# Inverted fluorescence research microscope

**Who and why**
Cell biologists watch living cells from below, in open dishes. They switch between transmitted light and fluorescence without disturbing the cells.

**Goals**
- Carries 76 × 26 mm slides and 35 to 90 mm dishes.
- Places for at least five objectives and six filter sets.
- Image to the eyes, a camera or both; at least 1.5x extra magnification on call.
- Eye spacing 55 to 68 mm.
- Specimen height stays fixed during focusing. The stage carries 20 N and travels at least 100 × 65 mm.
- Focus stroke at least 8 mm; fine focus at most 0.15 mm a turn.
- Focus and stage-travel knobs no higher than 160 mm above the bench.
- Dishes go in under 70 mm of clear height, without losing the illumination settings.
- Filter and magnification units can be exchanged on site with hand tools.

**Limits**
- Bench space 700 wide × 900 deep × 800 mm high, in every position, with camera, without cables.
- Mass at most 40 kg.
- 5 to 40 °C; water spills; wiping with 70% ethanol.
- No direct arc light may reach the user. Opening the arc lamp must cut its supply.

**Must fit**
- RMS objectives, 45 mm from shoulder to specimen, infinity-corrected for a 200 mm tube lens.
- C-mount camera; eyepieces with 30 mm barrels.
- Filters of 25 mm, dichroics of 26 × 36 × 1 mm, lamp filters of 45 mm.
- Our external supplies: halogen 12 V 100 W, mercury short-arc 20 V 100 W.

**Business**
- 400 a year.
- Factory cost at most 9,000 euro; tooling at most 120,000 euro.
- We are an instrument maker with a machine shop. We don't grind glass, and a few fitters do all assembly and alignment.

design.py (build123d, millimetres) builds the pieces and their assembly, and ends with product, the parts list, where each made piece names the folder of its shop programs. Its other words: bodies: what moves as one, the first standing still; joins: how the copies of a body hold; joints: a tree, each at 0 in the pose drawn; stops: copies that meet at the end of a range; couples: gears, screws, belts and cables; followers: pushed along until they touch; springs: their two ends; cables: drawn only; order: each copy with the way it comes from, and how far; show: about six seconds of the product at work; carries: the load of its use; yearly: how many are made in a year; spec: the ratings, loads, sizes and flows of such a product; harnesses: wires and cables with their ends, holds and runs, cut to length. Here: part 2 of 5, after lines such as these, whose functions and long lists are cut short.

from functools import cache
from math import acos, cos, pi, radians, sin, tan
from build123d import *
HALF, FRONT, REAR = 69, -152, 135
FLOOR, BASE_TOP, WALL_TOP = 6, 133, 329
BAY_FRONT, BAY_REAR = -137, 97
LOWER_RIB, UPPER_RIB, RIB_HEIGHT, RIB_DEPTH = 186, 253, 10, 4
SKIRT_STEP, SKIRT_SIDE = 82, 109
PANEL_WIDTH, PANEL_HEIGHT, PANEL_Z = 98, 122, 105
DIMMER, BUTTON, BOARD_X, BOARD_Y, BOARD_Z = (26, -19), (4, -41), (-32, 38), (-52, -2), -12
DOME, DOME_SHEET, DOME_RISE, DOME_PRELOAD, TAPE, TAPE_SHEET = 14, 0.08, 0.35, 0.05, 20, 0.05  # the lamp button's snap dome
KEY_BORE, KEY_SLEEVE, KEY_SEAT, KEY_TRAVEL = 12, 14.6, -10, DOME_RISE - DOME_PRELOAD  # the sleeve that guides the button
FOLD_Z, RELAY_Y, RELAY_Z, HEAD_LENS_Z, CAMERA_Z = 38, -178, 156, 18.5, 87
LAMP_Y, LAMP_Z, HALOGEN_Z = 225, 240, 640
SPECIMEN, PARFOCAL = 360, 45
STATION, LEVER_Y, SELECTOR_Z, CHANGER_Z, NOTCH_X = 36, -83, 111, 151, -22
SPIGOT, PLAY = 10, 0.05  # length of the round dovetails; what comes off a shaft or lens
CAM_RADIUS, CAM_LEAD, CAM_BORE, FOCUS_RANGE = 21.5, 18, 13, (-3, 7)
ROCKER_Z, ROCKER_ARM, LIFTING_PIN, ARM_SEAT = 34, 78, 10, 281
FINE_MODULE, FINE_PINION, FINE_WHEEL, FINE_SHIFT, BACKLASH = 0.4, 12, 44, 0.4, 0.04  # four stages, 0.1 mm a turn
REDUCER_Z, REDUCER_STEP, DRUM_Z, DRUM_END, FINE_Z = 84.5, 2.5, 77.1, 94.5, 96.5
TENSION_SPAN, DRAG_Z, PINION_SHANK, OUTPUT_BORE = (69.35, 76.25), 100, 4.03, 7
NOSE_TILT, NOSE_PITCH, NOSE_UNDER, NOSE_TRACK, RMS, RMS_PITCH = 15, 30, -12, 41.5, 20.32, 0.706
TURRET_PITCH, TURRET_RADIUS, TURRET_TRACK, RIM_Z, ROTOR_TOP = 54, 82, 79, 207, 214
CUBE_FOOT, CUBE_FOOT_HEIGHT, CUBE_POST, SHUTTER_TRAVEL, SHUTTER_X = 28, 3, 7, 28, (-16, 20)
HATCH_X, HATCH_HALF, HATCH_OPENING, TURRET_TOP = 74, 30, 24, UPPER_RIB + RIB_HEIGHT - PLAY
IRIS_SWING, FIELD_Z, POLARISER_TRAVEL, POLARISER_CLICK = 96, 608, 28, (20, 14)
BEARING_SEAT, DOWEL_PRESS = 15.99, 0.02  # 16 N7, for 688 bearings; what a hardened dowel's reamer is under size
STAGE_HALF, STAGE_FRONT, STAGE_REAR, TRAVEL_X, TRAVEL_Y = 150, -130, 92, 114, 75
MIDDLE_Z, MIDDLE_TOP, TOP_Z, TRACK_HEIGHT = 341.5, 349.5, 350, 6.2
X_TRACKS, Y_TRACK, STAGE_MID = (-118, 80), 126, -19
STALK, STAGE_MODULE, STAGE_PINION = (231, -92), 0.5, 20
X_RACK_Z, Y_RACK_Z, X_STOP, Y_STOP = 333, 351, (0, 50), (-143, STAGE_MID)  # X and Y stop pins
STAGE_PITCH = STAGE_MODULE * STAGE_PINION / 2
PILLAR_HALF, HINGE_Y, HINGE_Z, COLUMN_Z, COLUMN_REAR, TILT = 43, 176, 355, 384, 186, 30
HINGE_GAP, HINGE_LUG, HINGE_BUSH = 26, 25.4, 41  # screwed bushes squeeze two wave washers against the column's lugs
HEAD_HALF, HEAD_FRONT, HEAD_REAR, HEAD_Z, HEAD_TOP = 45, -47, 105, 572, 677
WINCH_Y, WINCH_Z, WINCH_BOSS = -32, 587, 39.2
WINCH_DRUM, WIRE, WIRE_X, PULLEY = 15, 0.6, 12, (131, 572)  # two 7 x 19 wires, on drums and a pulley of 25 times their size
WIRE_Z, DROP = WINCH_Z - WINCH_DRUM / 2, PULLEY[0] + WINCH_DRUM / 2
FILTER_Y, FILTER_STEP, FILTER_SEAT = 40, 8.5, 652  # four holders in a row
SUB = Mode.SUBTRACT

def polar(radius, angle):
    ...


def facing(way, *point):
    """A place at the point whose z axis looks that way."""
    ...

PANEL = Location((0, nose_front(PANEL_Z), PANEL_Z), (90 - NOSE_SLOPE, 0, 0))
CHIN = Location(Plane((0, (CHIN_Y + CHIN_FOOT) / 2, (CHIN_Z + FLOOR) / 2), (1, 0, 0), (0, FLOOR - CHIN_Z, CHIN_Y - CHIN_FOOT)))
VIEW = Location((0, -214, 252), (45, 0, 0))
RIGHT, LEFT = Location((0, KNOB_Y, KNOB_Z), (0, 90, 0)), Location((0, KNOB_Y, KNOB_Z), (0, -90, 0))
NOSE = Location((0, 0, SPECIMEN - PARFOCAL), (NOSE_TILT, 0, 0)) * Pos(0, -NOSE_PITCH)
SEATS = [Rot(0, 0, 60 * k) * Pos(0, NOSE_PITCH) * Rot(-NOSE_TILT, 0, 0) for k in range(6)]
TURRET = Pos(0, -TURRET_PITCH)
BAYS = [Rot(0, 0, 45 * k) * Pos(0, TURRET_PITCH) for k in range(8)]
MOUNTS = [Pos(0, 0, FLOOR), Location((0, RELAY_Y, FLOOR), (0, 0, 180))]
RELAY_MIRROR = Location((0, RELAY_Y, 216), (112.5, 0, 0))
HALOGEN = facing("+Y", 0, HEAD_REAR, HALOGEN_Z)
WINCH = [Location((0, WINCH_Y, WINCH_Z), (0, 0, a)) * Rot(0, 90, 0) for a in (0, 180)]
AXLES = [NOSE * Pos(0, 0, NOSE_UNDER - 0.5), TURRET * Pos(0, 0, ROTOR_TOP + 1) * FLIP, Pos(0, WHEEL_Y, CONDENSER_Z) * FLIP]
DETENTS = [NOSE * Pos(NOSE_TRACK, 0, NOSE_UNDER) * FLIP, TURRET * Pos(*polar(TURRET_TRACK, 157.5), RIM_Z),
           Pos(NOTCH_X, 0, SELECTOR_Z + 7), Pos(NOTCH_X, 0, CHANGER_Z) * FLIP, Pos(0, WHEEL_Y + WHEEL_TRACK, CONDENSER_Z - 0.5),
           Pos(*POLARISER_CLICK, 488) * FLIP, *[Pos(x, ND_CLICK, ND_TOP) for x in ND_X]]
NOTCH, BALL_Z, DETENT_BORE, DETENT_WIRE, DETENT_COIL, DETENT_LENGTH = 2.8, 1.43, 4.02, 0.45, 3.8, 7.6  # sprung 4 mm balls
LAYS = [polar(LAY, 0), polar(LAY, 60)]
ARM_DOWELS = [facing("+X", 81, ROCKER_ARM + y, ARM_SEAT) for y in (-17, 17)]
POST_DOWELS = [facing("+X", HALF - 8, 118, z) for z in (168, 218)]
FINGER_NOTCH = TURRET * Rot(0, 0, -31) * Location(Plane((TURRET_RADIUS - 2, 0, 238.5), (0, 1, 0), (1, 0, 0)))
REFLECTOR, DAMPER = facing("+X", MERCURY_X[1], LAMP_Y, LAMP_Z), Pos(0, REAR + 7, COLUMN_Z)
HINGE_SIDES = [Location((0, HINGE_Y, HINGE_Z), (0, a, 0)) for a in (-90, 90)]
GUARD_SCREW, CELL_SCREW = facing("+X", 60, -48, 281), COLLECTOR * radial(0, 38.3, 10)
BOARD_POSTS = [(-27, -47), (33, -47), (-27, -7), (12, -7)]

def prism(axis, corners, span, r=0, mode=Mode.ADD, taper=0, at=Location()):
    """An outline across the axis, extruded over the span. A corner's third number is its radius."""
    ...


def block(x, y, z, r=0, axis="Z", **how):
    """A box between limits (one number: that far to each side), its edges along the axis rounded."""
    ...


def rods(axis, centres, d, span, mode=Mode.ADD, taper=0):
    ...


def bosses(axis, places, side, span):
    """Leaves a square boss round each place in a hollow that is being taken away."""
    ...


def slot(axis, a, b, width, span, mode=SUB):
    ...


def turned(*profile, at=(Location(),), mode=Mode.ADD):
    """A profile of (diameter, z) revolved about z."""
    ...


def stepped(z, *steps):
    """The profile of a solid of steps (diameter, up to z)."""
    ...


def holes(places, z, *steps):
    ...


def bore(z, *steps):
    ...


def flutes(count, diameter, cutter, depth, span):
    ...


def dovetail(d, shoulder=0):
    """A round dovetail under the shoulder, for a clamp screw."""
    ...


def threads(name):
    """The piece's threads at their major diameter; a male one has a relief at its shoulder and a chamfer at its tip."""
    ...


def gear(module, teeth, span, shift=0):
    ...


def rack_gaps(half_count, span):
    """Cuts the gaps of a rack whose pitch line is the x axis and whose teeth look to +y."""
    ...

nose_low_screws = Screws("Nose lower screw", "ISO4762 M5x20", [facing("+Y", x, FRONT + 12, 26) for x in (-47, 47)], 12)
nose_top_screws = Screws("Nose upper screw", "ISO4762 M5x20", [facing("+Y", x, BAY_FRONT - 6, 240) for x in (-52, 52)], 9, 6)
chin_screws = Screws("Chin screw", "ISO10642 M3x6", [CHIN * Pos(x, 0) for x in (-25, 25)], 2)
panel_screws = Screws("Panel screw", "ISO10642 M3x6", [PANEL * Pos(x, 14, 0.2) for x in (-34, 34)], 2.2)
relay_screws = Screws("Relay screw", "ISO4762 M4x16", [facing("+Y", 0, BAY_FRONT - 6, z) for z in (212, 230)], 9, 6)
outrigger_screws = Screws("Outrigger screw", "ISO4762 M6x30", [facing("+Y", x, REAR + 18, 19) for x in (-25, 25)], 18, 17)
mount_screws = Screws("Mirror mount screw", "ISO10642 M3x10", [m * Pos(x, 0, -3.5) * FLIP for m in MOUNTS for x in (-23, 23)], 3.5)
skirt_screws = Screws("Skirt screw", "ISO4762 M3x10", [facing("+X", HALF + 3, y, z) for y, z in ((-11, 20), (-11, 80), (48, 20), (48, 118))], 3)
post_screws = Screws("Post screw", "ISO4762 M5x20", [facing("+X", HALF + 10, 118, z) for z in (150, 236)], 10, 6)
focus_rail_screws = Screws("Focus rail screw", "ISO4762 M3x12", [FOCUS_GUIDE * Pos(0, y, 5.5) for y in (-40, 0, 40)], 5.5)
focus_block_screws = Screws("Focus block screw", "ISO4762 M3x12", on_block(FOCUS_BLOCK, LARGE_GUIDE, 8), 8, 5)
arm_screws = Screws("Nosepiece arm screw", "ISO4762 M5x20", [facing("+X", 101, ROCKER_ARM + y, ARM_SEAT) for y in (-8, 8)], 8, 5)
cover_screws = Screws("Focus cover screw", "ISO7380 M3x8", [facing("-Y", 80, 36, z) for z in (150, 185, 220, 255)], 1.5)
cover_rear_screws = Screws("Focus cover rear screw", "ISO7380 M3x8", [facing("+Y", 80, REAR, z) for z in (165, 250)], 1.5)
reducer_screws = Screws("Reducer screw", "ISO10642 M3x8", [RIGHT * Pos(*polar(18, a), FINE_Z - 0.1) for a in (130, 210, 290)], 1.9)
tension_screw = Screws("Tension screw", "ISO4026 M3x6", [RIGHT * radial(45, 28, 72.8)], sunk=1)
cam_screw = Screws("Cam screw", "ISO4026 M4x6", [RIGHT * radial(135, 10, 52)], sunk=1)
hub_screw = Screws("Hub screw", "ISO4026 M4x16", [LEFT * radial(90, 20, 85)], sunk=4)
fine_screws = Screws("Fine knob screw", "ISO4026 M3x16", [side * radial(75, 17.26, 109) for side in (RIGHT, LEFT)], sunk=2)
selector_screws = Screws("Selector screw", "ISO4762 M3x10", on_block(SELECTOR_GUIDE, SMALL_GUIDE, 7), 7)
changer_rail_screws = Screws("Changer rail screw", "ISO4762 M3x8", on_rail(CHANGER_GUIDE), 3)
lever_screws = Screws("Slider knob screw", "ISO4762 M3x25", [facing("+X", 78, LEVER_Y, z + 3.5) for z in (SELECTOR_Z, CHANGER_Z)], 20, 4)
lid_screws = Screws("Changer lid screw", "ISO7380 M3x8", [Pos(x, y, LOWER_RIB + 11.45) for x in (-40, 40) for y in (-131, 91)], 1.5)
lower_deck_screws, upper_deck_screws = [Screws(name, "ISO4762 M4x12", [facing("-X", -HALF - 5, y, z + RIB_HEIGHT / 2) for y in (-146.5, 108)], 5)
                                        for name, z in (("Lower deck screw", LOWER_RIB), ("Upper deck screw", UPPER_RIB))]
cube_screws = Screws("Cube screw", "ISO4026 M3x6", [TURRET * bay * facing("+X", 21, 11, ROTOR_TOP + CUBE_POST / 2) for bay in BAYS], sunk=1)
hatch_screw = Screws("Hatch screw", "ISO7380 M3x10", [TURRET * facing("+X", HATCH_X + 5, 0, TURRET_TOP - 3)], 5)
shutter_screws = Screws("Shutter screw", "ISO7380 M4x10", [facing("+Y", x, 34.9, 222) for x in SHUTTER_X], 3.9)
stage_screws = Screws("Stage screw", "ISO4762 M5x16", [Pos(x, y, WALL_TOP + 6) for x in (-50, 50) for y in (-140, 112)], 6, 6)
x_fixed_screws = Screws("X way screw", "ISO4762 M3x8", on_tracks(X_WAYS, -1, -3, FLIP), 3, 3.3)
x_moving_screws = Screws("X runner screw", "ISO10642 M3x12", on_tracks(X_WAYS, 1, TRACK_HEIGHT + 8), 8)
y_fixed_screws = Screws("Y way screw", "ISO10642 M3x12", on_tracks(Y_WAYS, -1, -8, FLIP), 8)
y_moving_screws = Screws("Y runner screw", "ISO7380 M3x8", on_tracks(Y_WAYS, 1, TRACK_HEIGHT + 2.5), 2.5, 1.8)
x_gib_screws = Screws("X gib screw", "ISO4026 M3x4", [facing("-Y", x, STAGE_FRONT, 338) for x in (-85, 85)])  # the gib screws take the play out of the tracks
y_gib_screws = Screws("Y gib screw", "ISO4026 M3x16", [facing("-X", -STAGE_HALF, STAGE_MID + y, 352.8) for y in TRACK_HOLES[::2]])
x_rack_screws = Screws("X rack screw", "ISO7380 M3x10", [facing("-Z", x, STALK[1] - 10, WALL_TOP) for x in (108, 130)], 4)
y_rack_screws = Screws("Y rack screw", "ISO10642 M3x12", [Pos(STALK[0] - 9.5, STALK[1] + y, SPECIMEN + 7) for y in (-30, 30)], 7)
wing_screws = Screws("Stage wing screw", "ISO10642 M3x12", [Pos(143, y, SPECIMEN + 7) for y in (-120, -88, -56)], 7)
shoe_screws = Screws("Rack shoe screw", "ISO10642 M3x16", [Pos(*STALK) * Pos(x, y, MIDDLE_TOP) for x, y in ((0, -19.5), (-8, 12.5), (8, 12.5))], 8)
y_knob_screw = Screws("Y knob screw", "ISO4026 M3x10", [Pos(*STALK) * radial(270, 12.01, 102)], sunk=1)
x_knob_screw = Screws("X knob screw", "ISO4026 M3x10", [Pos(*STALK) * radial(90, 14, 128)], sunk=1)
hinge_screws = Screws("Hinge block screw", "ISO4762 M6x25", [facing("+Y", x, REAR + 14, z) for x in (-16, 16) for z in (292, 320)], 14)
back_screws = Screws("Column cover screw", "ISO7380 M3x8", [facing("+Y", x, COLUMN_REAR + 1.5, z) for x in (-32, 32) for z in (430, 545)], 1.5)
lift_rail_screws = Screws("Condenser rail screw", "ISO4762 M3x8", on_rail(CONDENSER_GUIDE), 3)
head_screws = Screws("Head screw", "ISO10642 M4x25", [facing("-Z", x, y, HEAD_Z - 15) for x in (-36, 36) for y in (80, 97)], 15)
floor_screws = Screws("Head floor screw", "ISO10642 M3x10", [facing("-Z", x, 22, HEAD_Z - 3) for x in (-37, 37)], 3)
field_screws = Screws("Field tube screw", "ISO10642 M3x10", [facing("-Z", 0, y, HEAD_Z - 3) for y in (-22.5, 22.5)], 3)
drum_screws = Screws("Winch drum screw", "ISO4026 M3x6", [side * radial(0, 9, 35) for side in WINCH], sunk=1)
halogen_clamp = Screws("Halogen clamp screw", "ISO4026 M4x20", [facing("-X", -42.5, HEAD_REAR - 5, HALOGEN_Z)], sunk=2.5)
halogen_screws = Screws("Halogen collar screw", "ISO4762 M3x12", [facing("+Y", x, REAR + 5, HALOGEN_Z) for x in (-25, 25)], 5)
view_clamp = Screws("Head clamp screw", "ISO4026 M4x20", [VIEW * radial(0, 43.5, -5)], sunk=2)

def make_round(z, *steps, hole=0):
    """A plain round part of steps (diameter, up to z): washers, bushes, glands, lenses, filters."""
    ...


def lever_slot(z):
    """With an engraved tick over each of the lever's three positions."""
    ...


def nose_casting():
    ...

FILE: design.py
def make_nose():
    with BuildPart() as part:
        add(nose_casting())
        block(PANEL_WIDTH / 2 + 0.3, PANEL_HEIGHT / 2 + 0.3, (-2, 1), 6.3, mode=SUB, at=PANEL)
        block(40, (-55, 2), (-8, 0), 6, mode=SUB, at=PANEL)
        block(50.3, (-13.3, 7.3), (-2, 1), 6.3, mode=SUB, at=CHIN)
        holes([VIEW], -13, (34, -SPIGOT - 0.5), (50, 0))
        rods("Z", [(0, RELAY_Y)], 36, (FLOOR, 15), SUB)
        for screws in (nose_low_screws, nose_top_screws, mount_screws, view_clamp):
            screws.tap()
        chin_screws.tap(through=8)
        panel_screws.tap(through=7)
    return part.part


def make_chin_plate():
    with BuildPart() as part:
        block(50, (-13, 7), (-2, 0), 6)
        chin_screws.clear(CHIN)
    return part.part


def outrigger_casting():
    with BuildPart() as part:
        half = [(HALF, REAR, 0), (163, 178, 6), (163, 207, 6), (138, 207, 10), (40, REAR + 35, 20)]
        prism("Z", half + [(-x, y, r) for x, y, r in half[::-1]], (FLOOR, 27))
        prism("Y", [(-164, FLOOR), (164, FLOOR), (164, 19), (HALF, 27), (-HALF, 27), (-164, 19)], (REAR, 207), mode=Mode.INTERSECT)
    return part.part


def make_outrigger():
    with BuildPart() as part:
        add(outrigger_casting())
        outrigger_screws.clear()
    return part.part


def make_port_cap():
    with BuildPart() as part:
        turned((36.6, -15), (39, -15), (41, -10.9), (41, -10.4), (39.5, -10.4), (39.5, 0), (46, 0), (46, 1.5), (0, 1.5), (0, 0), (34.6, 0), (36.8, -10))
        for angle in (0, 60, 120):  # six barbed fingers
            block(22, 5, (-15, 0), mode=SUB, at=Rot(0, 0, angle))
    return part.part


def make_slot_blank():
    with BuildPart() as part:
        block((HALF - 4, HALF + 8), (-3.7, 31.7), (119.3, 126.7), 2.5, "X")
    return part.part


def skirt_form(wall):
    with BuildPart() as part:
        block((HALF, SKIRT_STEP - wall), (-22 + wall, 45), (FLOOR + wall, 92 - wall), 4 - wall, "X", taper=1)
        block((HALF, SKIRT_SIDE - wall), (36 + wall, REAR - wall), (FLOOR + wall, BASE_TOP - 0.5 - wall), 4 - wall, "X", taper=1)
        fillet(part.faces().sort_by(Axis.X)[-1].edges(), 3.1 - wall)
    return part.part


def skirt_notch():
    with BuildPart() as part:
        block((HALF, 103), (ROCKER_ARM - 19, ROCKER_ARM + 19), (120, 140), axis="X", taper=1)
    return part.part


def make_skirt():
    """Covers the rocker's stud and the foot of the focus slide."""
    with BuildPart() as part:
        add(skirt_form(0))
        with BuildPart(mode=SUB):
            add(skirt_form(2.5))
            turned((0, -3), (10, -3), (11.5, 40), (0, 40), at=skirt_screws.places, mode=SUB)
        turned((0, 0), (6.2, 0), (7.6, 40), (0, 40), at=skirt_screws.places, mode=SUB)
        skirt_screws.clear()
        add(skirt_notch(), mode=SUB)
    return part.part


def make_screw_cover():
    with BuildPart() as part:
        block((0, 0.5), 6, 7, 1, "X")
    return part.part


def make_focus_cover():
    with BuildPart() as part:
        for wall, mode in ((0, Mode.ADD), (1.5, SUB)):
            prism("Z", [(HALF, 36 + wall), (109 - wall, 36 + wall, 4.5 - wall), (109 - wall, REAR - wall, 4.5 - wall), (HALF, REAR - wall)], (BASE_TOP + 1, 311.5), mode=mode)
        prism("Y", [(HALF, 316), (109, 316, 4.5), (109, 310), (107.5, 310), (107.5, 314.5, 3), (HALF, 314.5)], (40.5, REAR - 4.5))
        block((HALF, 104.5), (38, REAR - 2), (314.5, 316))
        for y in (36, REAR - 1.5):
            block((HALF, 104.5), (y, y + 1.5), (311.5, 316))
        cover_screws.clear()
        cover_rear_screws.clear()
    return part.part


# Front panel


def make_panel():
    with BuildPart() as part:
        block(PANEL_WIDTH / 2, PANEL_HEIGHT / 2, (-2, 1), 6, taper=2)
        for y in (6, 29):
            block(43, (y, y + 16), (0.2, 1), 1, mode=SUB)
        holes([Pos(*DIMMER)], -2, (7, 0.2), (32, 1))
        holes([Pos(*BUTTON)], -2, (KEY_BORE, 0.2), (15, 1))
        turned((KEY_BORE, -2), (KEY_SLEEVE, -2), (KEY_SLEEVE - 0.2, KEY_SEAT), (KEY_BORE + 0.15, KEY_SEAT), at=[Pos(*BUTTON)])
        panel_screws.clear(PANEL)
        posts = [Pos(*p) for p in BOARD_POSTS]
        turned((0, -2), (6.4, -2), (6, BOARD_Z), (0, BOARD_Z), at=posts)
        turned((0, -3), (2.2, -3), (2.4, BOARD_Z), (0, BOARD_Z), at=posts, mode=SUB)
    return part.part


def make_label_strip():
    with BuildPart() as part:
        block((-42.5, 16), (29.5, 44.5), (0.2, 0.7))
    return part.part


def make_panel_window():
    """Self-adhesive; peels off the panel's two screws."""
    with BuildPart() as part:
        block(42.5, (6.5, 21.5), (0.2, 0.7))
    return part.part


def make_board():
    with BuildPart() as part:
        block(BOARD_X, BOARD_Y, (0, 1.6))
        rods("Z", BOARD_POSTS, 3.2, (0, 1.6), SUB)
        rods("Z", [(DIMMER[0], DIMMER[1] + y) for y in (-4.4, 4.4)], 2.2, (0, 1.6), SUB)
    return part.part


def make_dome(sheet, brim=0):
    """The snap dome, or with a brim the tape that holds it on the board's pads."""
    with BuildPart() as part:
        with BuildSketch(Plane.XZ):
            with BuildLine():
                under, over = [TangentArc((0, z + DOME_RISE), (DOME / 2, z), tangent=(1, 0)) for z in (0, sheet)]
                Line(under @ 0, over @ 0)
                Line(under @ 1, over @ 1)
            make_face()
        revolve(axis=Axis.Z)
        if brim:
            side = [(DOME, 0), (DOME + 1, -DOME_SHEET), (brim, -DOME_SHEET)]
            turned(*side, *[(d, z + sheet) for d, z in side[::-1]])
    return part.part


def make_lamp_button():
    """Its pip stands on the dome, which holds its flange against the panel's sleeve"""
    tip, flange, body = BOARD_Z + KEY_TRAVEL + DOME_SHEET + TAPE_SHEET, KEY_SEAT - 1, KEY_BORE - 0.25
    with BuildPart() as part:
        turned((0, tip), (2, tip), (2, flange), (14, flange), (14, KEY_SEAT), (body, KEY_SEAT), (body, -1.5), (11, -0.5), (11, 2.5), (0, 2.5))
    return part.part


def shaft_hub(shaft, mouth, depth, play=PLAY):
    """A hub for a shaft whose flat carries the torque: with play it is glued, without it is pushed on."""
    draft = 0.55
    lead = depth * tan(radians(draft)) + play
    with BuildPart() as part:
        rods("Z", [(0, 0)], 10, (mouth, mouth + depth + 1), taper=-0.6)
        with BuildSketch(Plane.XY.offset(mouth)):
            Circle(shaft / 2 + lead)
            with Locations((4.5 + lead, 0)):
                Rectangle(6, 8, mode=SUB)
        extrude(amount=depth, taper=draft, mode=SUB)
    return part.part


def make_dimmer_knob():
    with BuildPart() as part:
        turned((28, 1.5), (28, 2.7), (26.5, 11), (24, 12.3), (0, 12.3), (0, 10.2), (22.6, 10.2), (24, 1.5))
        add(shaft_hub(6, 2.5, 7, -PLAY))
        block(0.7, (5, 11), (11.8, 13), mode=SUB)
    return part.part


# Sliders and folding mirrors


def make_slider():
    with BuildPart() as part:
        prism("Z", [(-28, -50, 3), (40, -50, 5.5), (40, LEVER_Y - 6, 3), (58, LEVER_Y - 6), (58, LEVER_Y + 6), (52, LEVER_Y + 6, 5.5), (52, -40, 10), (43, -20, 10), (43, 50, 3), (-28, 50, 3)], (0, 7))
        rods("Z", [(0, k * STATION) for k in (-1, 0, 1)], 24, (0, 7), SUB)
        rods("Z", [(NOTCH_X, k * STATION) for k in (-1, 0, 1)], NOTCH, (0, 7), SUB)
        selector_screws.clear(Pos(0, 0, SELECTOR_Z))
        lever_screws.tap(Pos(0, 0, SELECTOR_Z))
    return part.part


def make_slider_knob():
    with BuildPart() as part:
        block((70, 82), 11, 7, 2, "X")
        slot("X", (-3.3, 0), (3.3, 0), 5.4, (58, 70), Mode.ADD)
        for y in (-6, -2, 2, 6):
            block((81.3, 82), (y - 0.6, y + 0.6), 7, mode=SUB)
        lever_screws.clear(Pos(0, LEVER_Y, SELECTOR_Z + 3.5))
    return part.part


FOLD = Location((0, 0, FOLD_Z - FLOOR), (45, 0, 0))


def mirror_mount_blank():
    with BuildPart() as part:
        turned(*stepped(-3.5, (56, 0), (35.95, 44)))
    return part.part


def make_mirror_mount():
    with BuildPart() as part:
        add(mirror_mount_blank())
        block(30, 50, (-3, 40), mode=SUB, at=FOLD)
        mount_screws.clear(MOUNTS[0])
    return part.part


def make_relay_mount():
    with BuildPart() as part:
        seat = [(RELAY_MIRROR * Pos(0, y, -3)).position for y in (-38, 31)]
        prism("X", [(FRONT, RELAY_Z), (-198, RELAY_Z), (-198, RELAY_Z + 10), (seat[0].Y, RELAY_Z + 10, 5.5), (seat[0].Y, seat[0].Z), (seat[1].Y, seat[1].Z), (FRONT, seat[1].Z)], (-18, 18))
        holes([Pos(0, RELAY_Y)], RELAY_Z, (30, RELAY_Z + 6), (26, RELAY_Z + 12))
        relay_screws.tap()
    return part.part


# Focus


def make_focus_bush():
    with BuildPart() as part:
        turned(*stepped(HALF - 8, (14.03, HALF)))
        threads("Focus bush")
        turned(*stepped(75, (11.96, 82.05), (11.5, 83.15), (11.96, REDUCER_Z - 0.05)))
        bore(HALF - 8, (8, REDUCER_Z))
    return part.part


def make_left_bush():
    with BuildPart() as part:
        turned(*stepped(HALF - 8, (14.03, HALF), (44, DRUM_Z - 0.05)))
        bore(HALF - 8, (8, DRUM_Z))
    return part.part


def make_tension_ring():
    """A nylon plug brakes it on its thread, so that the coarse knob can't drag it round"""
    low, high = TENSION_SPAN
    with BuildPart() as part:
        turned((0, low), (56, low), (57, low + 0.5), (57, high - 1), (55, high), (0, high))
        threads("Tension ring")
        holes(tension_screw.within(RIGHT), -22, (2.5, 0))
        tension_screw.tap(RIGHT)
    return part.part


def make_coarse_drum():
    """Carries the fine reducer; the tension washer holds it still while the fine knob turns."""
    with BuildPart() as part:
        rods("Z", [(0, 0)], 48, (DRUM_Z, DRUM_END))
        rods("Z", [(0, 0)], 22, (82, DRUM_END), SUB)
        rods("Z", LAYS, 21, (82, DRUM_END), SUB)
        bore(DRUM_Z, (12, 82))
        rods("Z", LAYS, 2, (DRUM_Z, 82), SUB)
        reducer_screws.tap(RIGHT)
    return part.part


def drag_groove(z):
    """For an O-ring 5.5 x 1.5 in an 8 mm bore"""
    turned((5.4, z - 1), (9, z - 1), (9, z + 1), (5.4, z + 1), mode=SUB)


def knob_spigot():
    turned(*stepped(DRUM_END, (48, FINE_Z - 0.1), (8 - PLAY, 104)))
    bore(DRUM_END, (2.6, 104))


def make_reducer_cover():
    """A greased O-ring drags on the fine knob, so that the reducer can't run backward"""
    with BuildPart() as part:
        knob_spigot()
        drag_groove(DRAG_Z)
        rods("Z", LAYS, 2.05, (DRUM_END, FINE_Z), SUB)
        reducer_screws.clear(RIGHT)
    return part.part


def make_coarse_hub():
    with BuildPart() as part:
        knob_spigot()
        rods("Z", [(0, 0)], 48, (DRUM_Z, DRUM_END))
        bore(DRUM_Z, (8, 92), (2.6, DRUM_END))
        hub_screw.tap(LEFT)
    return part.part


def make_coarse_grip():
    with BuildPart() as part:
        turned((48.05, DRUM_Z), (56, DRUM_Z), (54, 95.2), (52, 96.2), (48.05, 96.2))
        flutes(24, 55, 3, 1.3, (DRUM_Z + 3, 97))
    return part.part


def make_fine_knob():
    with BuildPart() as part:
        turned((0, FINE_Z), (38, FINE_Z), (38, 99.5), (37, 99.5), (36, 117), (33, 119), (0, 119))
        bore(FINE_Z, (8, 104.5), (2.6, 115))
        flutes(50, 38, 1, 0.3, (FINE_Z, 99.5))  # ticks of 2 microns
        rods("Z", [polar(11.5, 30)], 4.5, (116, 119), SUB)
        fine_screws.tap(RIGHT)
    return part.part


def make_fine_shaft():
    return make_round(-113, (2.52, 113))


def make_cam_tube():
    with BuildPart() as part:
        turned(*stepped(-91.5, (8 - PLAY, REDUCER_Z), (OUTPUT_BORE + 0.03, REDUCER_Z + 2)))
        bore(-92, (5, 90))
    return part.part


def make_cam():
    """Angle 0 touches the rocker's ball bearing, so the nosepiece's weight turns the cam back and closes the gears' play. The arc slot and the stop pin end the stroke."""
    low, high = [360 * z / CAM_LEAD for z in FOCUS_RANGE]
    with BuildPart() as part:
        with BuildSketch(Plane.XY.offset(42)):
            with BuildLine():
                spiral = Spline(*[polar(CAM_RADIUS - 0.06 - CAM_LEAD * a / 360, a) for a in range(int(-high) - 15, int(-low) + 16, 10)])
                back = ThreePointArc(spiral @ 1, polar(18, 120), polar(21, 165))
                Line(back @ 1, spiral @ 0)
            make_face()
            SlotArc(Edge.make_three_point_arc(*[polar(12.5, 180 - a) for a in (low + 0.92, (low + high) / 2, high - 0.92)]), 4.4, mode=SUB)
        extrude(amount=6)
        rods("Z", [(0, 0)], 19, (34, 42))
        bore(34, (CAM_BORE, 48))
    return part.part


def make_cam_hub():
    """A nut and a wave washer press the cam on its flange; it slips at 0.6 N m, which spares the gears at the stops"""
    with BuildPart() as part:
        turned(*stepped(35.5, (CAM_BORE - PLAY, 48), (20, 56)))
        threads("Cam hub")
        bore(26, (8, 56))
        cam_screw.tap(RIGHT)
    return part.part


def make_reducer_pinion(shank):
    with BuildPart() as part:
        gear(FINE_MODULE, FINE_PINION, (0, REDUCER_STEP if shank else 2.4), FINE_SHIFT)
        if shank:
            rods("Z", [(0, 0)], shank, (REDUCER_STEP, REDUCER_STEP + 2))
        bore(0, (2.05 if shank else 2.5, 5))
    return part.part


@cache
def make_reducer_wheel(hole):
    with BuildPart() as part:
        gear(FINE_MODULE, FINE_WHEEL, (0, 2), -FINE_SHIFT)
        bore(0, (hole, 2))
    return part.part


def make_rocker():
    with BuildPart() as part:
        half = [(ROCKER_ARM + 10, 10, 7), (0, 14, 30), (-ROCKER_ARM - 7, 7, 5)]
        prism("X", half + [(y, -z, r) for y, z, r in half[::-1]], (50, 58))
        for y, d in ((-ROCKER_ARM, 6), (0, 8), (ROCKER_ARM, LIFTING_PIN)):
            rods("X", [(y, 0)], d, (50, 58), SUB)
    return part.part


def make_rocker_stud():
    with BuildPart() as part:
        turned(*stepped(47.5, (7.96, 49.2), (6, 49.95), (7.96, 58.05), (12.03, HALF), (16, HALF + 3)))
    return part.part


def make_focus_post():
    with BuildPart() as part:
        block((HALF, 85), (37.5, REAR - 1.5), (136, 262))
        block((77, 85), (ROCKER_ARM - 20, ROCKER_ARM + 20), (136, 262), mode=SUB)
        post_screws.clear()
        holes(POST_DOWELS, 8, (4 + DOWEL_PRESS, 24))
        for screws in (focus_rail_screws, cover_screws, cover_rear_screws):
            screws.tap()
    return part.part


def make_focus_slide():
    with BuildPart() as part:
        half = [(8, ROCKER_Z + LIFTING_PIN / 2, 0), (8, 140, 20), (28, 170, 20), (28, 290, 3)]
        prism("X", [(ROCKER_ARM + y, z, r) for y, z, r in half] + [(ROCKER_ARM - y, z, r) for y, z, r in half[::-1]], (93, 106))
        block((101, 106), (0, REAR), (0, 150), mode=SUB)
        focus_block_screws.clear()
        arm_screws.clear()
        holes(ARM_DOWELS, 12, (4 + DOWEL_PRESS, 25))
    return part.part


# Nosepiece


def nosepiece_arm_casting():
    with BuildPart() as part:
        rods("Z", [(0, -26)], 104, (272, 320))
        block((0, 56), (-56, 26), (272, 320))
        block(80, 80, (NOSE_UNDER - 0.5, 60), mode=SUB, at=NOSE)
        prism("Z", [(93, ROCKER_ARM - 16), (93, ROCKER_ARM + 16), (40, ROCKER_ARM + 16, 20), (10, 20), (56, 20), (56, ROCKER_ARM - 16, 8)], (272, 290))
        block((78, 93), (ROCKER_ARM - 22, ROCKER_ARM + 22), (272, 290))
    return part.part


def make_nosepiece_arm():
    with BuildPart() as part:
        add(nosepiece_arm_casting())
        turned((93, -14.5), (100, -14.5), (100, -12), (93, -12), at=[NOSE], mode=SUB)  # gutter
        rods("Z", [(0, 0)], 20, (272, 320), SUB)
        rods("X", [(0, 286)], 22, (-14, 56), SUB)
        holes([AXLES[0]], -11, (5, 0))
        holes([GUARD_SCREW], -23.5, (3.3, 0))
        threads("Nosepiece arm")
        arm_screws.tap()
        holes(ARM_DOWELS, -1, (4, 12))
    return part.part


def make_prism_slider():
    """The empty slider that closes the slot for a contrast prism."""
    with BuildPart() as part:
        turned(*stepped(-13.9, (21.9, 55.9), (14, 66)))
        for y in (-9, 3):
            block(9, (y, y + 6), (55.9, 66), mode=SUB)
        rods("Y", [(0, 0)], 18, (-12, 12), SUB)
    return part.part


def make_spill_guard():
    with BuildPart() as part:
        prism("X", [(-58, 273), (50, 273), (50, 300), (40, 314), (-58, 314)], (56, 60), 3)
        block((56, 60), 7.3, (282.8, 289.2), mode=SUB)
        holes([GUARD_SCREW], -4, (4.5, 0))
    return part.part


def nosepiece_blank():
    with BuildPart() as part:
        cone = lambda r: (2 * r, 1 + (NOSE_PITCH - r) * tan(radians(NOSE_TILT)))
        turned((BEARING_SEAT, NOSE_UNDER), (91, NOSE_UNDER), (92, NOSE_UNDER + 0.5), cone(46), cone(15), (14, cone(15)[1]), (14, -0.5), (BEARING_SEAT, -0.5))
    return part.part


def make_nosepiece_disc():
    with BuildPart() as part:
        add(nosepiece_blank())
        holes(SEATS, 0, (27, 5))
        threads("Nosepiece disc")
        rods("Z", [polar(NOSE_TRACK, 60 * k) for k in range(6)], NOTCH, (NOSE_UNDER, NOSE_UNDER + 2), SUB)
    return part.part


def make_nosepiece_cap():
    with BuildPart() as part:
        turned((0, 0), (24, 0), (24, 4.5), (23, 5), (0, 5))
        threads("Nosepiece cap")
    return part.part


def make_axle():
    with BuildPart() as part:
        turned(*stepped(0.1, (8, 12), (10.5, 15)))
        threads("Axle")
        block(6, 0.8, (13.5, 15), mode=SUB)
    return part.part


def make_axle_spacer():
    return make_round(0, (10.5, 2), hole=8.1)


def make_detent_spring():
    return make_round(0, (DETENT_COIL, DETENT_LENGTH), hole=DETENT_COIL - 2 * DETENT_WIRE)


def make_detent_body():
    with BuildPart() as part:
        turned((0, 0.5), (7, 0.5), (8, 1), (8, 14), (7, 14.5), (0, 14.5))
        bore(0.5, (DETENT_BORE, BALL_Z + 9))
        block(5, 0.8, (13, 15), mode=SUB)
    return part.part


# Decks


def deck_fixing(rib):
    """The ribs that run in the walls' grooves, and the ears that are screwed to their left side."""
    z = rib + PLAY, rib + RIB_HEIGHT - PLAY
    for y in ((BAY_FRONT - RIB_DEPTH + 0.3, BAY_FRONT + 3), (BAY_REAR - 3, BAY_REAR + RIB_DEPTH - 0.3)):
        block((-HALF, HALF - 0.3), y, z)
    for y in ((-151, -125), (85, 114)):
        block((-HALF - 5, -HALF), y, z)
    for y in ((BAY_FRONT + 0.3, -125), (85, BAY_REAR - 0.3)):
        block((-HALF, -65), y, z)


def changer_casting():
    with BuildPart() as part:
        top = LOWER_RIB + RIB_HEIGHT - PLAY
        deck_fixing(LOWER_RIB)
        block(HALF - 0.3, (BAY_FRONT + 0.3, BAY_REAR - 0.3), (BASE_TOP + 1, top))
        with BuildPart(mode=SUB):
            block(64.5, (BAY_FRONT + 4.5, BAY_REAR - 4.5), (BASE_TOP + 5, top), 3)
            bosses("Z", lid_screws.places, 9, (BASE_TOP, top))
        block((22, 38), 68, (BASE_TOP + 5, CHANGER_Z - 10), 4)
        rods("Z", [(NOTCH_X, 0)], 16, (BASE_TOP + 5, CHANGER_Z - 10))
    return part.part


def make_changer_tray():
    with BuildPart() as part:
        add(changer_casting())
        bore(BASE_TOP, (26, CHANGER_Z))
        lever_slot(CHANGER_Z)
        threads("Changer tray")
        changer_rail_screws.tap()
        lid_screws.tap()
        lower_deck_screws.clear()
    return part.part


def make_changer_lid():
    with BuildPart() as part:
        block(HALF - 1, (BAY_FRONT + 1, BAY_REAR - 1), (LOWER_RIB + 9.95, LOWER_RIB + 11.45), 2)
        bore(LOWER_RIB, (26, 200))
        lid_screws.clear()
    return part.part


def turret_casting():
    with BuildPart() as part:
        centre = [(0, -TURRET_PITCH)]
        deck_fixing(UPPER_RIB)
        block(16, (90, 101), (250, 257), mode=SUB)  # for the illuminator's tube
        block(HALF - 0.3, (BAY_FRONT + 0.3, BAY_REAR - 0.3), (257, TURRET_TOP))
        rods("Z", centre, 2 * TURRET_RADIUS, (RIM_Z + 0.5, TURRET_TOP))
        block((-42, 26), (12, 31), (ROTOR_TOP, 257))
        rods("Z", centre, 2 * TURRET_RADIUS - 11, (RIM_Z, 257), SUB)
        rods("Z", centre, 18, (ROTOR_TOP + 1, 257))
        rods("Z", [tuple((TURRET * Pos(*polar(81, 157.5))).position)[:2]], 15, (RIM_Z + 0.5, TURRET_TOP))
        block((HATCH_X - 3.5, HATCH_X), HATCH_HALF + 1, (RIM_Z + 0.5, 257), at=TURRET)
        block((HATCH_X, 90), HATCH_HALF, (RIM_Z, 264), mode=SUB, at=TURRET)
        block((60, 90), HATCH_OPENING, (RIM_Z, 257), mode=SUB, at=TURRET)
    return part.part


def make_turret_housing():
    with BuildPart() as part:
        add(turret_casting())
        bore(250, (26, 264))
        rods("Y", [(0, LAMP_Z)], 22, (15, 31), SUB)
        holes([DETENTS[1]], 15, (8.5, 60))
        holes([AXLES[1]], -11, (5, 0))
        threads("Turret housing")
        shutter_screws.tap()
        hatch_screw.tap()
        block(7, 2.5, (0, 5), 2.4, mode=SUB, at=FINGER_NOTCH)
        upper_deck_screws.clear()
    return part.part


def make_hatch():
    """Closes the window through which the cubes slide out."""
    with BuildPart() as part:
        rods("Z", [(0, 0)], 2 * TURRET_RADIUS, (RIM_Z + 0.6, TURRET_TOP))
        block((HATCH_X, 90), HATCH_HALF - 0.3, (RIM_Z, 264), mode=Mode.INTERSECT)
        block((HATCH_X + 5, 90), 4, (TURRET_TOP - 7, 264), mode=SUB)
        hatch_screw.clear(TURRET)
    return part.part


def make_drip_ring():
    """Keeps a spill on the turret's roof out of the beam's hole"""
    return make_round(0, (34, 4), hole=26)

def foot_section(play, z):
    half, slope = CUBE_FOOT / 2 + play, tan(radians(30))
    return [(-half, z), (half, z), (half - 3.1 * slope, z + 3.1), (3.1 * slope - half, z + 3.1)]


def rotor_blank():
    with BuildPart() as part:
        turned(*stepped(RIM_Z - 7, (2 * TURRET_RADIUS, RIM_Z), (144, ROTOR_TOP + CUBE_POST)))
        bore(RIM_Z - 7, (BEARING_SEAT, ROTOR_TOP - 1), (14, ROTOR_TOP + CUBE_POST))
    return part.part


CUBE_STOPS = [bay * Pos(0, -18.5, RIM_Z) for bay in BAYS]


def make_rotor():
    """Each cube slides in to a pin, and a screw in the post beside it clamps it"""
    with BuildPart() as part:
        add(rotor_blank())
        floor, posts = ROTOR_TOP - CUBE_FOOT_HEIGHT, (ROTOR_TOP, ROTOR_TOP + CUBE_POST)
        with BuildPart(mode=SUB):
            rods("Z", [(0, 0)], 150, posts)
            for bay in BAYS:
                block((15.2, 22), (6.5, 14.5), posts, mode=SUB, at=bay)
        turned((24, floor), (84, floor), (84, ROTOR_TOP), (24, ROTOR_TOP), mode=SUB)
        for bay in BAYS:
            prism("Y", foot_section(0.05, floor), (-20, 25), mode=SUB, at=bay)
        holes(BAYS, RIM_Z - 7, (22, ROTOR_TOP))
        holes(CUBE_STOPS, -1, (3, 4))
        cube_screws.tap(TURRET, through=6.8)
        rods("Z", [polar(TURRET_TRACK, 45 * k + 22.5) for k in range(8)], NOTCH, (RIM_Z - 2, RIM_Z), SUB)
        flutes(48, 2 * TURRET_RADIUS, 6, 0.7, (RIM_Z - 7, RIM_Z))
    return part.part


CUBE_SECTION = [(-17, -29), (17, -29), (17, 15), (13, 15), (13, -13.5), (12.09, -13.5), (-16, 14.59), (-17, 14.59)]
DICHROIC = Location((0, -1, 1), (-45, 0, 0))


def cube_blank():
    with BuildPart() as part:
        prism("X", CUBE_SECTION, (-15, 15))
    return part.part


def make_cube():
    """The beams cross at its origin. Filters 25 across, dichroic 26 x 36 x 1."""
    with BuildPart() as part:
        add(cube_blank())
        with BuildPart(mode=SUB):
            block(15, 17, (-29, -25.9))
            prism("Y", foot_section(0, -29), (-17, 17), mode=SUB)
        bore(-29, (22, -22), (25, 15))
        holes([facing("+Y", 0, 0, 0)], 13, (22, 14), (25, 17))
    return part.part


def make_shutter():
    """Is pulled out to shut; it runs between the turret and the end of the illuminator's tube."""
    with BuildPart() as part:
        prism("Y", [(-50, 216), (46, 216), (55, 234), (66, 234), (66, 244), (55, 244), (46, 255), (-50, 255)], (31.05, 34.05), 1)
        rods("Y", [(0, LAMP_Z)], 22, (31, 35), SUB)
        for x in SHUTTER_X:
            slot("Y", (x - 0.25, 222), (x - SHUTTER_TRAVEL + 0.25, 222), 4.5, (31, 35))
    return part.part


def make_shutter_knob():
    with BuildPart() as part:
        block((56, 72), (26, 35.7), (231, 247), 2, "X")
        block((70, 72), (26, 35.7), (229.5, 248.5), 2, "X")
        block((56, 66), (30.8, 34.3), (233.75, 244.25), mode=SUB)
    return part.part


# Stage


def make_stage_base():
    with BuildPart() as part:
        half = [(HALF, -148, 4), (HALF, STAGE_FRONT, 6), (137, STAGE_FRONT, 2), (137, STAGE_REAR, 2), (HALF, STAGE_REAR, 6), (HALF, 128, 4)]
        prism("Z", half + [(-x, y, r) for x, y, r in half[::-1]], (WALL_TOP, MIDDLE_Z - 0.5))
        block(62, (-98, 22), (WALL_TOP, MIDDLE_Z), 30, mode=SUB)
        for y in X_TRACKS:
            block(STAGE_HALF, (y - 9, y + 9), (MIDDLE_Z - TRACK_HEIGHT, MIDDLE_Z), mode=SUB)
        block((96, 150), (-112, -95), (X_RACK_Z, MIDDLE_Z), 4.5, mode=SUB)
        rods("Z", [X_STOP], 3, (WALL_TOP, MIDDLE_Z), SUB)
        stage_screws.clear()
        x_fixed_screws.clear()
        x_rack_screws.clear()
        x_gib_screws.tap(through=3)
        threads("Stage base")
    return part.part


def make_stage_middle():
    with BuildPart() as part:
        ear = [(STAGE_HALF, STALK[1] - 25, 8), (244, STALK[1] - 25, 4), (244, STALK[1] + 18, 2), (STAGE_HALF, STALK[1] + 35, 10)]
        prism("Z", [(-STAGE_HALF, STAGE_FRONT), (STAGE_HALF, STAGE_FRONT), *ear, (STAGE_HALF, STAGE_REAR), (-STAGE_HALF, STAGE_REAR)], (MIDDLE_Z, MIDDLE_TOP), 2)
        block(112, (-96, 22), (MIDDLE_Z, MIDDLE_TOP), 20, mode=SUB)
        slot("Z", (0.5 - TRAVEL_X / 2, X_STOP[1]), (TRAVEL_X / 2 - 0.5, X_STOP[1]), 4, (MIDDLE_Z, MIDDLE_TOP))
        rods("Z", [Y_STOP], 3, (MIDDLE_Z, MIDDLE_TOP), SUB)
        rods("Z", [STALK], 16, (MIDDLE_Z, MIDDLE_TOP), SUB)
        x_moving_screws.clear()
        y_fixed_screws.clear()
        shoe_screws.clear()
    return part.part


def make_rack_shoe():
    """Seats the stalk, and backs the X rack where the pinion meets it."""
    with BuildPart() as part:
        block(12, (-24, 17), (WALL_TOP, MIDDLE_Z), 2)
        block(13, (-STAGE_PITCH - 10 - PLAY, -4.2), (X_RACK_Z - 0.5, MIDDLE_Z), mode=SUB)
        bore(WALL_TOP, (16 + PLAY, MIDDLE_Z))
        shoe_screws.tap(Pos(*STALK), through=MIDDLE_Z - WALL_TOP)
    return part.part


def make_stage_top():
    with BuildPart() as part:
        block(STAGE_HALF, (STAGE_FRONT, STAGE_REAR), (TOP_Z, SPECIMEN), 2)
        block(108, (-104, 62), (TOP_Z, 356), 20, mode=SUB)
        block(68, 58, (TOP_Z, SPECIMEN - 1.8), 10, mode=SUB)  # clears the 40x objective over the whole travel
        for x in (-Y_TRACK, Y_TRACK):
            block((x - 9, x + 9), STAGE_HALF, (TOP_Z, MIDDLE_TOP + TRACK_HEIGHT), mode=SUB)
        bore(TOP_Z, (104, SPECIMEN - 1), (110.3, SPECIMEN))
        slot("Z", *[(Y_STOP[0], Y_STOP[1] + s * (TRAVEL_Y / 2 - 0.5)) for s in (-1, 1)], 4, (TOP_Z, 354.5))
        y_moving_screws.clear()
        wing_screws.tap()
        y_gib_screws.tap(through=15)
        threads("Stage top")
    return part.part


def make_stage_insert():
    with BuildPart() as part:
        rods("Z", [(0, 0)], 110, (-1, 0))
        bore(-1, (22, 0))
    return part.part


def make_stage_wing():
    with BuildPart() as part:
        block((137, 243), (STALK[1] - 46, STALK[1] + 46), (TOP_Z, SPECIMEN + 7), 2)
        block((130, 238), STAGE_HALF, (TOP_Z, SPECIMEN), mode=SUB)
        wing_screws.clear()
        y_rack_screws.clear()
    return part.part


X_RACK, Y_RACK = Pos(STALK[0], STALK[1] - STAGE_PITCH, X_RACK_Z), Location((STALK[0] - STAGE_PITCH, STALK[1], Y_RACK_Z), (0, 0, -90))
X_GAPS, Y_GAPS = 40, 27


def x_rack_blank():
    with BuildPart() as part:
        block((-130, 78), (-10, STAGE_MODULE), (0, 7))
        x_rack_screws.tap(X_RACK)
    return part.part


def make_x_rack():
    with BuildPart() as part:
        add(x_rack_blank())
        rack_gaps(X_GAPS, (0, 7))
    return part.part


def y_rack_blank():
    with BuildPart() as part:
        block(45, (-8.5, STAGE_MODULE), (0, SPECIMEN - Y_RACK_Z))
        y_rack_screws.tap(Y_RACK)
    return part.part


def make_y_rack():
    with BuildPart() as part:
        add(y_rack_blank())
        rack_gaps(Y_GAPS, (0, 9))
    return part.part


def make_stage_pinion(shank, length, hole):
    with BuildPart() as part:
        gear(STAGE_MODULE, STAGE_PINION, (0, 7))
        rods("Z", [(0, 0)], shank, (-length, 0))
        bore(-length, (hole, 7))
    return part.part


STALK_FOOT, STALK_SEAT = 138.85, X_RACK_Z - 0.05
X_PINION, Y_PINION, Y_DRAG_Z = (6.03, 8, 4.1), (8 - PLAY, 10.95, 4), -5.5  # shank, its length, bore


def make_y_pinion():
    """A greased O-ring drags in the stalk's top bush, so that the X knob can't take it along"""
    with BuildPart() as part:
        add(make_stage_pinion(*Y_PINION))
        drag_groove(Y_DRAG_Z)
    return part.part


def make_stalk():
    with BuildPart() as part:
        turned((0, STALK_FOOT), (13, STALK_FOOT), (13, 159), (16, 164), (16, MIDDLE_Z), (16 - PLAY, MIDDLE_Z), (16 - PLAY, MIDDLE_TOP), (0, MIDDLE_TOP))
        bore(STALK_FOOT, (10, STALK_FOOT + 8), (9, STALK_SEAT - 8), (10, STALK_SEAT), (12, MIDDLE_TOP))
        block(8, (-8, -4.2), (X_RACK_Z - 0.5, X_RACK_Z + 7.5), mode=SUB)
    return part.part


def make_stalk_bush(seat):
    return make_round(0, (seat + 0.03, 8), hole=8)


def make_inner_shaft():
    return make_round(97, (4.02, Y_RACK_Z + 7))


def make_outer_shaft():
    with BuildPart() as part:
        rods("Z", [(0, 0)], 8 - PLAY, (119, X_RACK_Z))
        bore(119, (5, X_RACK_Z - 9), (6, X_RACK_Z))
    return part.part


def make_x_knob():
    """The upper knob drives X and the lower Y"""
    with BuildPart() as part:
        turned(*stepped(116, (24, 118), (29, 138)))
        flutes(18, 29, 5, 0.7, (118, 138))
        bore(116, (4.5, 119), (8, 138))
        x_knob_screw.tap(Pos(*STALK))
    return part.part


def make_y_knob():
    with BuildPart() as part:
        turned(*stepped(93, (25.5, 112), (22, 115.5)))
        flutes(16, 25.5, 5, 0.7, (93, 112))
        bore(96, (4.1, 116))
        y_knob_screw.tap(Pos(*STALK))
    return part.part


# Pillar

HINGE = Pos(0, HINGE_Y, HINGE_Z)


def hinge_block_casting():
    with BuildPart() as part:
        reach = COLUMN_Z - HINGE_Z
        ridge = HINGE_Y + reach * tan(radians(TILT / 2))
        prism("X", [(REAR, 280), (160, 280), (195, 315), (195, COLUMN_Z - (195 - ridge) * tan(radians(TILT))), (ridge, COLUMN_Z, reach + 1), (REAR, COLUMN_Z)], (-PILLAR_HALF, PILLAR_HALF))
        block(HINGE_GAP - 1, (REAR + 14, 210), (270, 390), 3, mode=SUB)
    return part.part


def make_hinge_block():
    with BuildPart() as part:
        add(hinge_block_casting())
        block(HINGE_GAP, (155, 210), (270, 390), mode=SUB)
        holes(HINGE_SIDES, PILLAR_HALF - 1.5, (24, PILLAR_HALF))
        threads("Hinge block")
        holes([DAMPER], -27, (8.1, 0))
        hinge_screws.clear()
    return part.part


def make_hinge_bush():
    with BuildPart() as part:
        turned((0, HINGE_GAP), (21, HINGE_GAP), (22, HINGE_GAP + 0.5), (22, HINGE_BUSH - 0.5), (21, HINGE_BUSH), (0, HINGE_BUSH))
        bore(HINGE_GAP, (10 + PLAY, HINGE_BUSH))
        block(12, 1.5, (HINGE_BUSH - 2, HINGE_BUSH), mode=SUB)
    return part.part


def column_casting():
    with BuildPart() as part:
        under = HEAD_Z - 3
        prism("X", [(REAR, COLUMN_Z), (COLUMN_REAR, COLUMN_Z), (COLUMN_REAR, 585), (179, 592), (HEAD_REAR + 1, 592), (HEAD_REAR + 1, under),
                    (38, under), (38, 560), (41, 557), (REAR, 557, 8)], (-PILLAR_HALF, PILLAR_HALF))
        for s in (-1, 1):
            prism("Z", [(37 * s, REAR), (PILLAR_HALF * s, REAR), (PILLAR_HALF * s, REAR + 6)], (COLUMN_Z, 549), mode=SUB)
            prism("X", [(COLUMN_REAR, COLUMN_Z), (195, COLUMN_Z), (195, 412), (COLUMN_REAR, 422)], (38 * s, PILLAR_HALF * s))
            prism("X", [(158, COLUMN_Z), (158, 347), (168, 337), (180, 337), (COLUMN_REAR, 343), (COLUMN_REAR, COLUMN_Z)], (14 * s, HINGE_LUG * s))
            block(tuple(sorted(((HINGE_LUG - 0.5) * s, HINGE_GAP * s))), (158, COLUMN_REAR), (HINGE_Z + 13, COLUMN_Z), mode=SUB)
        with BuildPart(mode=SUB):
            block(38, (REAR + 6, COLUMN_REAR), (COLUMN_Z + 8, 582), 3, "Y")
            block(38, (112, REAR + 6), (562, 582), 3, "Y")
            block(21, (REAR, 158), (COLUMN_Z, 542), mode=SUB)
            for place in back_screws.places:
                x, _, z = place.position
                slot("Y", (x, z), (1.3 * x, z), 8, (REAR, COLUMN_REAR))
        block(16, (120, 153), (403, 537), mode=SUB)
        block(6, (152, 153), (404, 536))
        block(16, (120, REAR + 3), (537, 556), mode=SUB)
    return part.part


def make_column():
    with BuildPart() as part:
        add(column_casting())
        rods("X", [(HINGE_Y, HINGE_Z)], 10 - DOWEL_PRESS, (-30, 30), SUB)
        rods("X", [PULLEY], 6, (-PILLAR_HALF, PILLAR_HALF), SUB)
        rods("Y", [(x, WIRE_Z - 1) for x in (-14.5, 14.5)], 6.5, (100, 115), SUB)
        rods("Z", [(x, DROP) for x in (-WIRE_X, WIRE_X)], 3.5, (530, 600), SUB)
        rods("Y", [(x, COLUMN_Z + 14) for x in (-27, 27)], 9, (REAR, REAR + 3), SUB)
        head_screws.clear()
        back_screws.tap()
        lift_rail_screws.tap()
    return part.part


def make_column_cover():
    with BuildPart() as part:
        block(37.5, (COLUMN_REAR, COLUMN_REAR + 1.5), (COLUMN_Z + 2, 584), 2, "Y")
        back_screws.clear()
    return part.part


def make_pin_cover():
    return make_round(0, (23.7, 1.5))


def make_pulley():
    """Its rims run close under the column's roof, which keeps slack wires in their grooves."""
    with BuildPart() as part:
        grooves = [step for x in (-WIRE_X, WIRE_X) for step in ((19, x - 1), (WINCH_DRUM - WIRE, x + 1))]
        turned(*stepped(-37.8, (12, -34), *grooves, (19, 34), (12, 37.8)))
        bore(-38, (6.1, 38))
    return part.part


def head_outline(span):
    with BuildPart() as part:
        rods("Z", [(0, 31)], 180, span)
        block(HEAD_HALF, (-60, 0), span, mode=Mode.INTERSECT)
        block(HEAD_HALF, (0, HEAD_REAR), span)
    return part.part


HEAD_MIRROR = Location((0, 0, HALOGEN_Z), (-135, 0, 0))


def lamp_head_casting():
    with BuildPart() as part:
        prism("X", [(HEAD_FRONT, HEAD_Z), (HEAD_REAR, HEAD_Z), (HEAD_REAR, HEAD_TOP), (22, HEAD_TOP), (HEAD_FRONT, 633)], (-HEAD_HALF, HEAD_HALF))
        chamfer([e for e in part.edges() if abs(e.center().X) > 40 and e.center().Z > 640 and e.center().Y < 100], 1.5)
        add(head_outline((HEAD_Z, 627)))
        with BuildPart(mode=SUB):
            prism("X", [(-43, HEAD_Z), (93, HEAD_Z), (93, HEAD_TOP - 4), (23, HEAD_TOP - 4), (-43, 631)], (4 - HEAD_HALF, HEAD_HALF - 4))
            for s in (-1, 1):
                prism("X", [(-19, 625.24), (15, 659.24), (15, HEAD_TOP), (-19, HEAD_TOP)], (8 * s, 12 * s), mode=SUB)
                block(tuple(sorted((WINCH_BOSS * s, HEAD_HALF * s))), (HEAD_FRONT, WINCH_Y + 10), (HEAD_Z, HEAD_TOP), mode=SUB)
                slot("Z", (37 * s, 22), (HEAD_HALF * s, 22), 9, (HEAD_Z, HEAD_TOP))
                block(tuple(sorted((31 * s, HEAD_HALF * s))), (75, 95), (HEAD_Z, HEAD_TOP), 3, mode=SUB)
    return part.part


def make_lamp_head():
    with BuildPart() as part:
        add(lamp_head_casting())
        block(50, (FILTER_Y - 4.3, FILTER_Y + 3 * FILTER_STEP + 4.3), (FILTER_SEAT, 680), mode=SUB)
        block(50, (-60, -33), (FIELD_Z + 0.5, FIELD_Z + 7.5), mode=SUB)
        holes([HALOGEN], -13, (48, 0))
        rods("Y", [(x, WIRE_Z) for x in (-15.5, 15.5)], 6.5, (90, HEAD_REAR), SUB)
        threads("Lamp head")
        for screws in (head_screws, floor_screws, halogen_clamp):
            screws.tap()
    return part.part


def make_head_floor():
    with BuildPart() as part:
        add(head_outline((HEAD_Z - 3, HEAD_Z)))
        bore(HEAD_Z - 3, (34, HEAD_Z))
        for screws in (head_screws, floor_screws, field_screws):
            screws.clear()
    return part.part


def make_field_tube():
    with BuildPart() as part:
        rods("Z", [(0, 0)], 52, (HEAD_Z, FIELD_Z + 1.5))
        bore(HEAD_Z, (38, HEAD_Z + 6), (34, FIELD_Z), (44, FIELD_Z + 2))
        for x in ((-27, -22), (22, 27)):  # flats that clear the wires
            block(x, 20, (HEAD_Z, WIRE_Z + 4.5), mode=SUB)
        field_screws.tap()
    return part.part


def make_lever_knob():
    with BuildPart() as part:
        turned((0, 0), (6, 0), (8, 2), (8, 10), (6, 12), (0, 12))
        bore(0, (2.5, 8))
        threads("Lever knob")
    return part.part


def make_filter_holder():
    """For a 45 mm filter."""
    with BuildPart() as part:
        half = [(18, -31, 2), (31, -18, 2), (31, -2, 2), (40.4, 4, 2), (40.4, 12, 0), (HEAD_HALF + 1, 12, 0), (HEAD_HALF + 1, 37, 2)]
        prism("Y", half + [(-x, z, r) for x, z, r in half[::-1]], (-4, 4))
        rods("Y", [(0, 0)], 45.3, (-4, 4), SUB)
    return part.part


def make_winch_bush():
    with BuildPart() as part:
        turned(*stepped(HEAD_HALF, (26, 56)))
        threads("Winch bush")
        bore(38, (6, 56))
    return part.part


def make_winch_shaft():
    with BuildPart() as part:
        rods("Z", [(0, 0)], 6 - PLAY, (-104.8, 104.8))
        for span in ((-105, -92), (92, 105)):
            block((1.5, 3), 3, span, mode=SUB)
    return part.part


def make_winch_drum():
    with BuildPart() as part:
        turned(*stepped(27, (20, 28), (WINCH_DRUM - WIRE, 32), (20, 38.2)))
        bore(27, (6, 39))
        rods("Z", [(0, 8.3)], 1.5, (27, 28), SUB)  # the wire's crimped end lies behind it
        drum_screws.tap(WINCH[0])
    return part.part


def make_condenser_knob():
    with BuildPart() as part:
        turned((35, 56.5), (35, 57.7), (29, 107), (27, 108), (0, 108), (0, 105.5), (23.5, 105.5), (29.4, 56.5))
        turned((0, 56.5), (1.2, 56.5), (2.6, 58), (2.2, 110), (0, 110), mode=SUB,
               at=[Rot(0, 0, 18 * k + 9) * Pos(17.9, 0, 58) * Rot(0, -3.4, 0) * Pos(0, 0, -56.5) for k in range(20)])
        add(shaft_hub(6 - PLAY, 93, 12))
    return part.part


def make_halogen_collar():
    with BuildPart() as part:
        rods("Z", [(0, 0)], 60, (0, REAR - HEAD_REAR))
        dovetail(48)
        bore(-SPIGOT, (36, 20), (40, 30))
        halogen_screws.tap(HALOGEN)
    return part.part
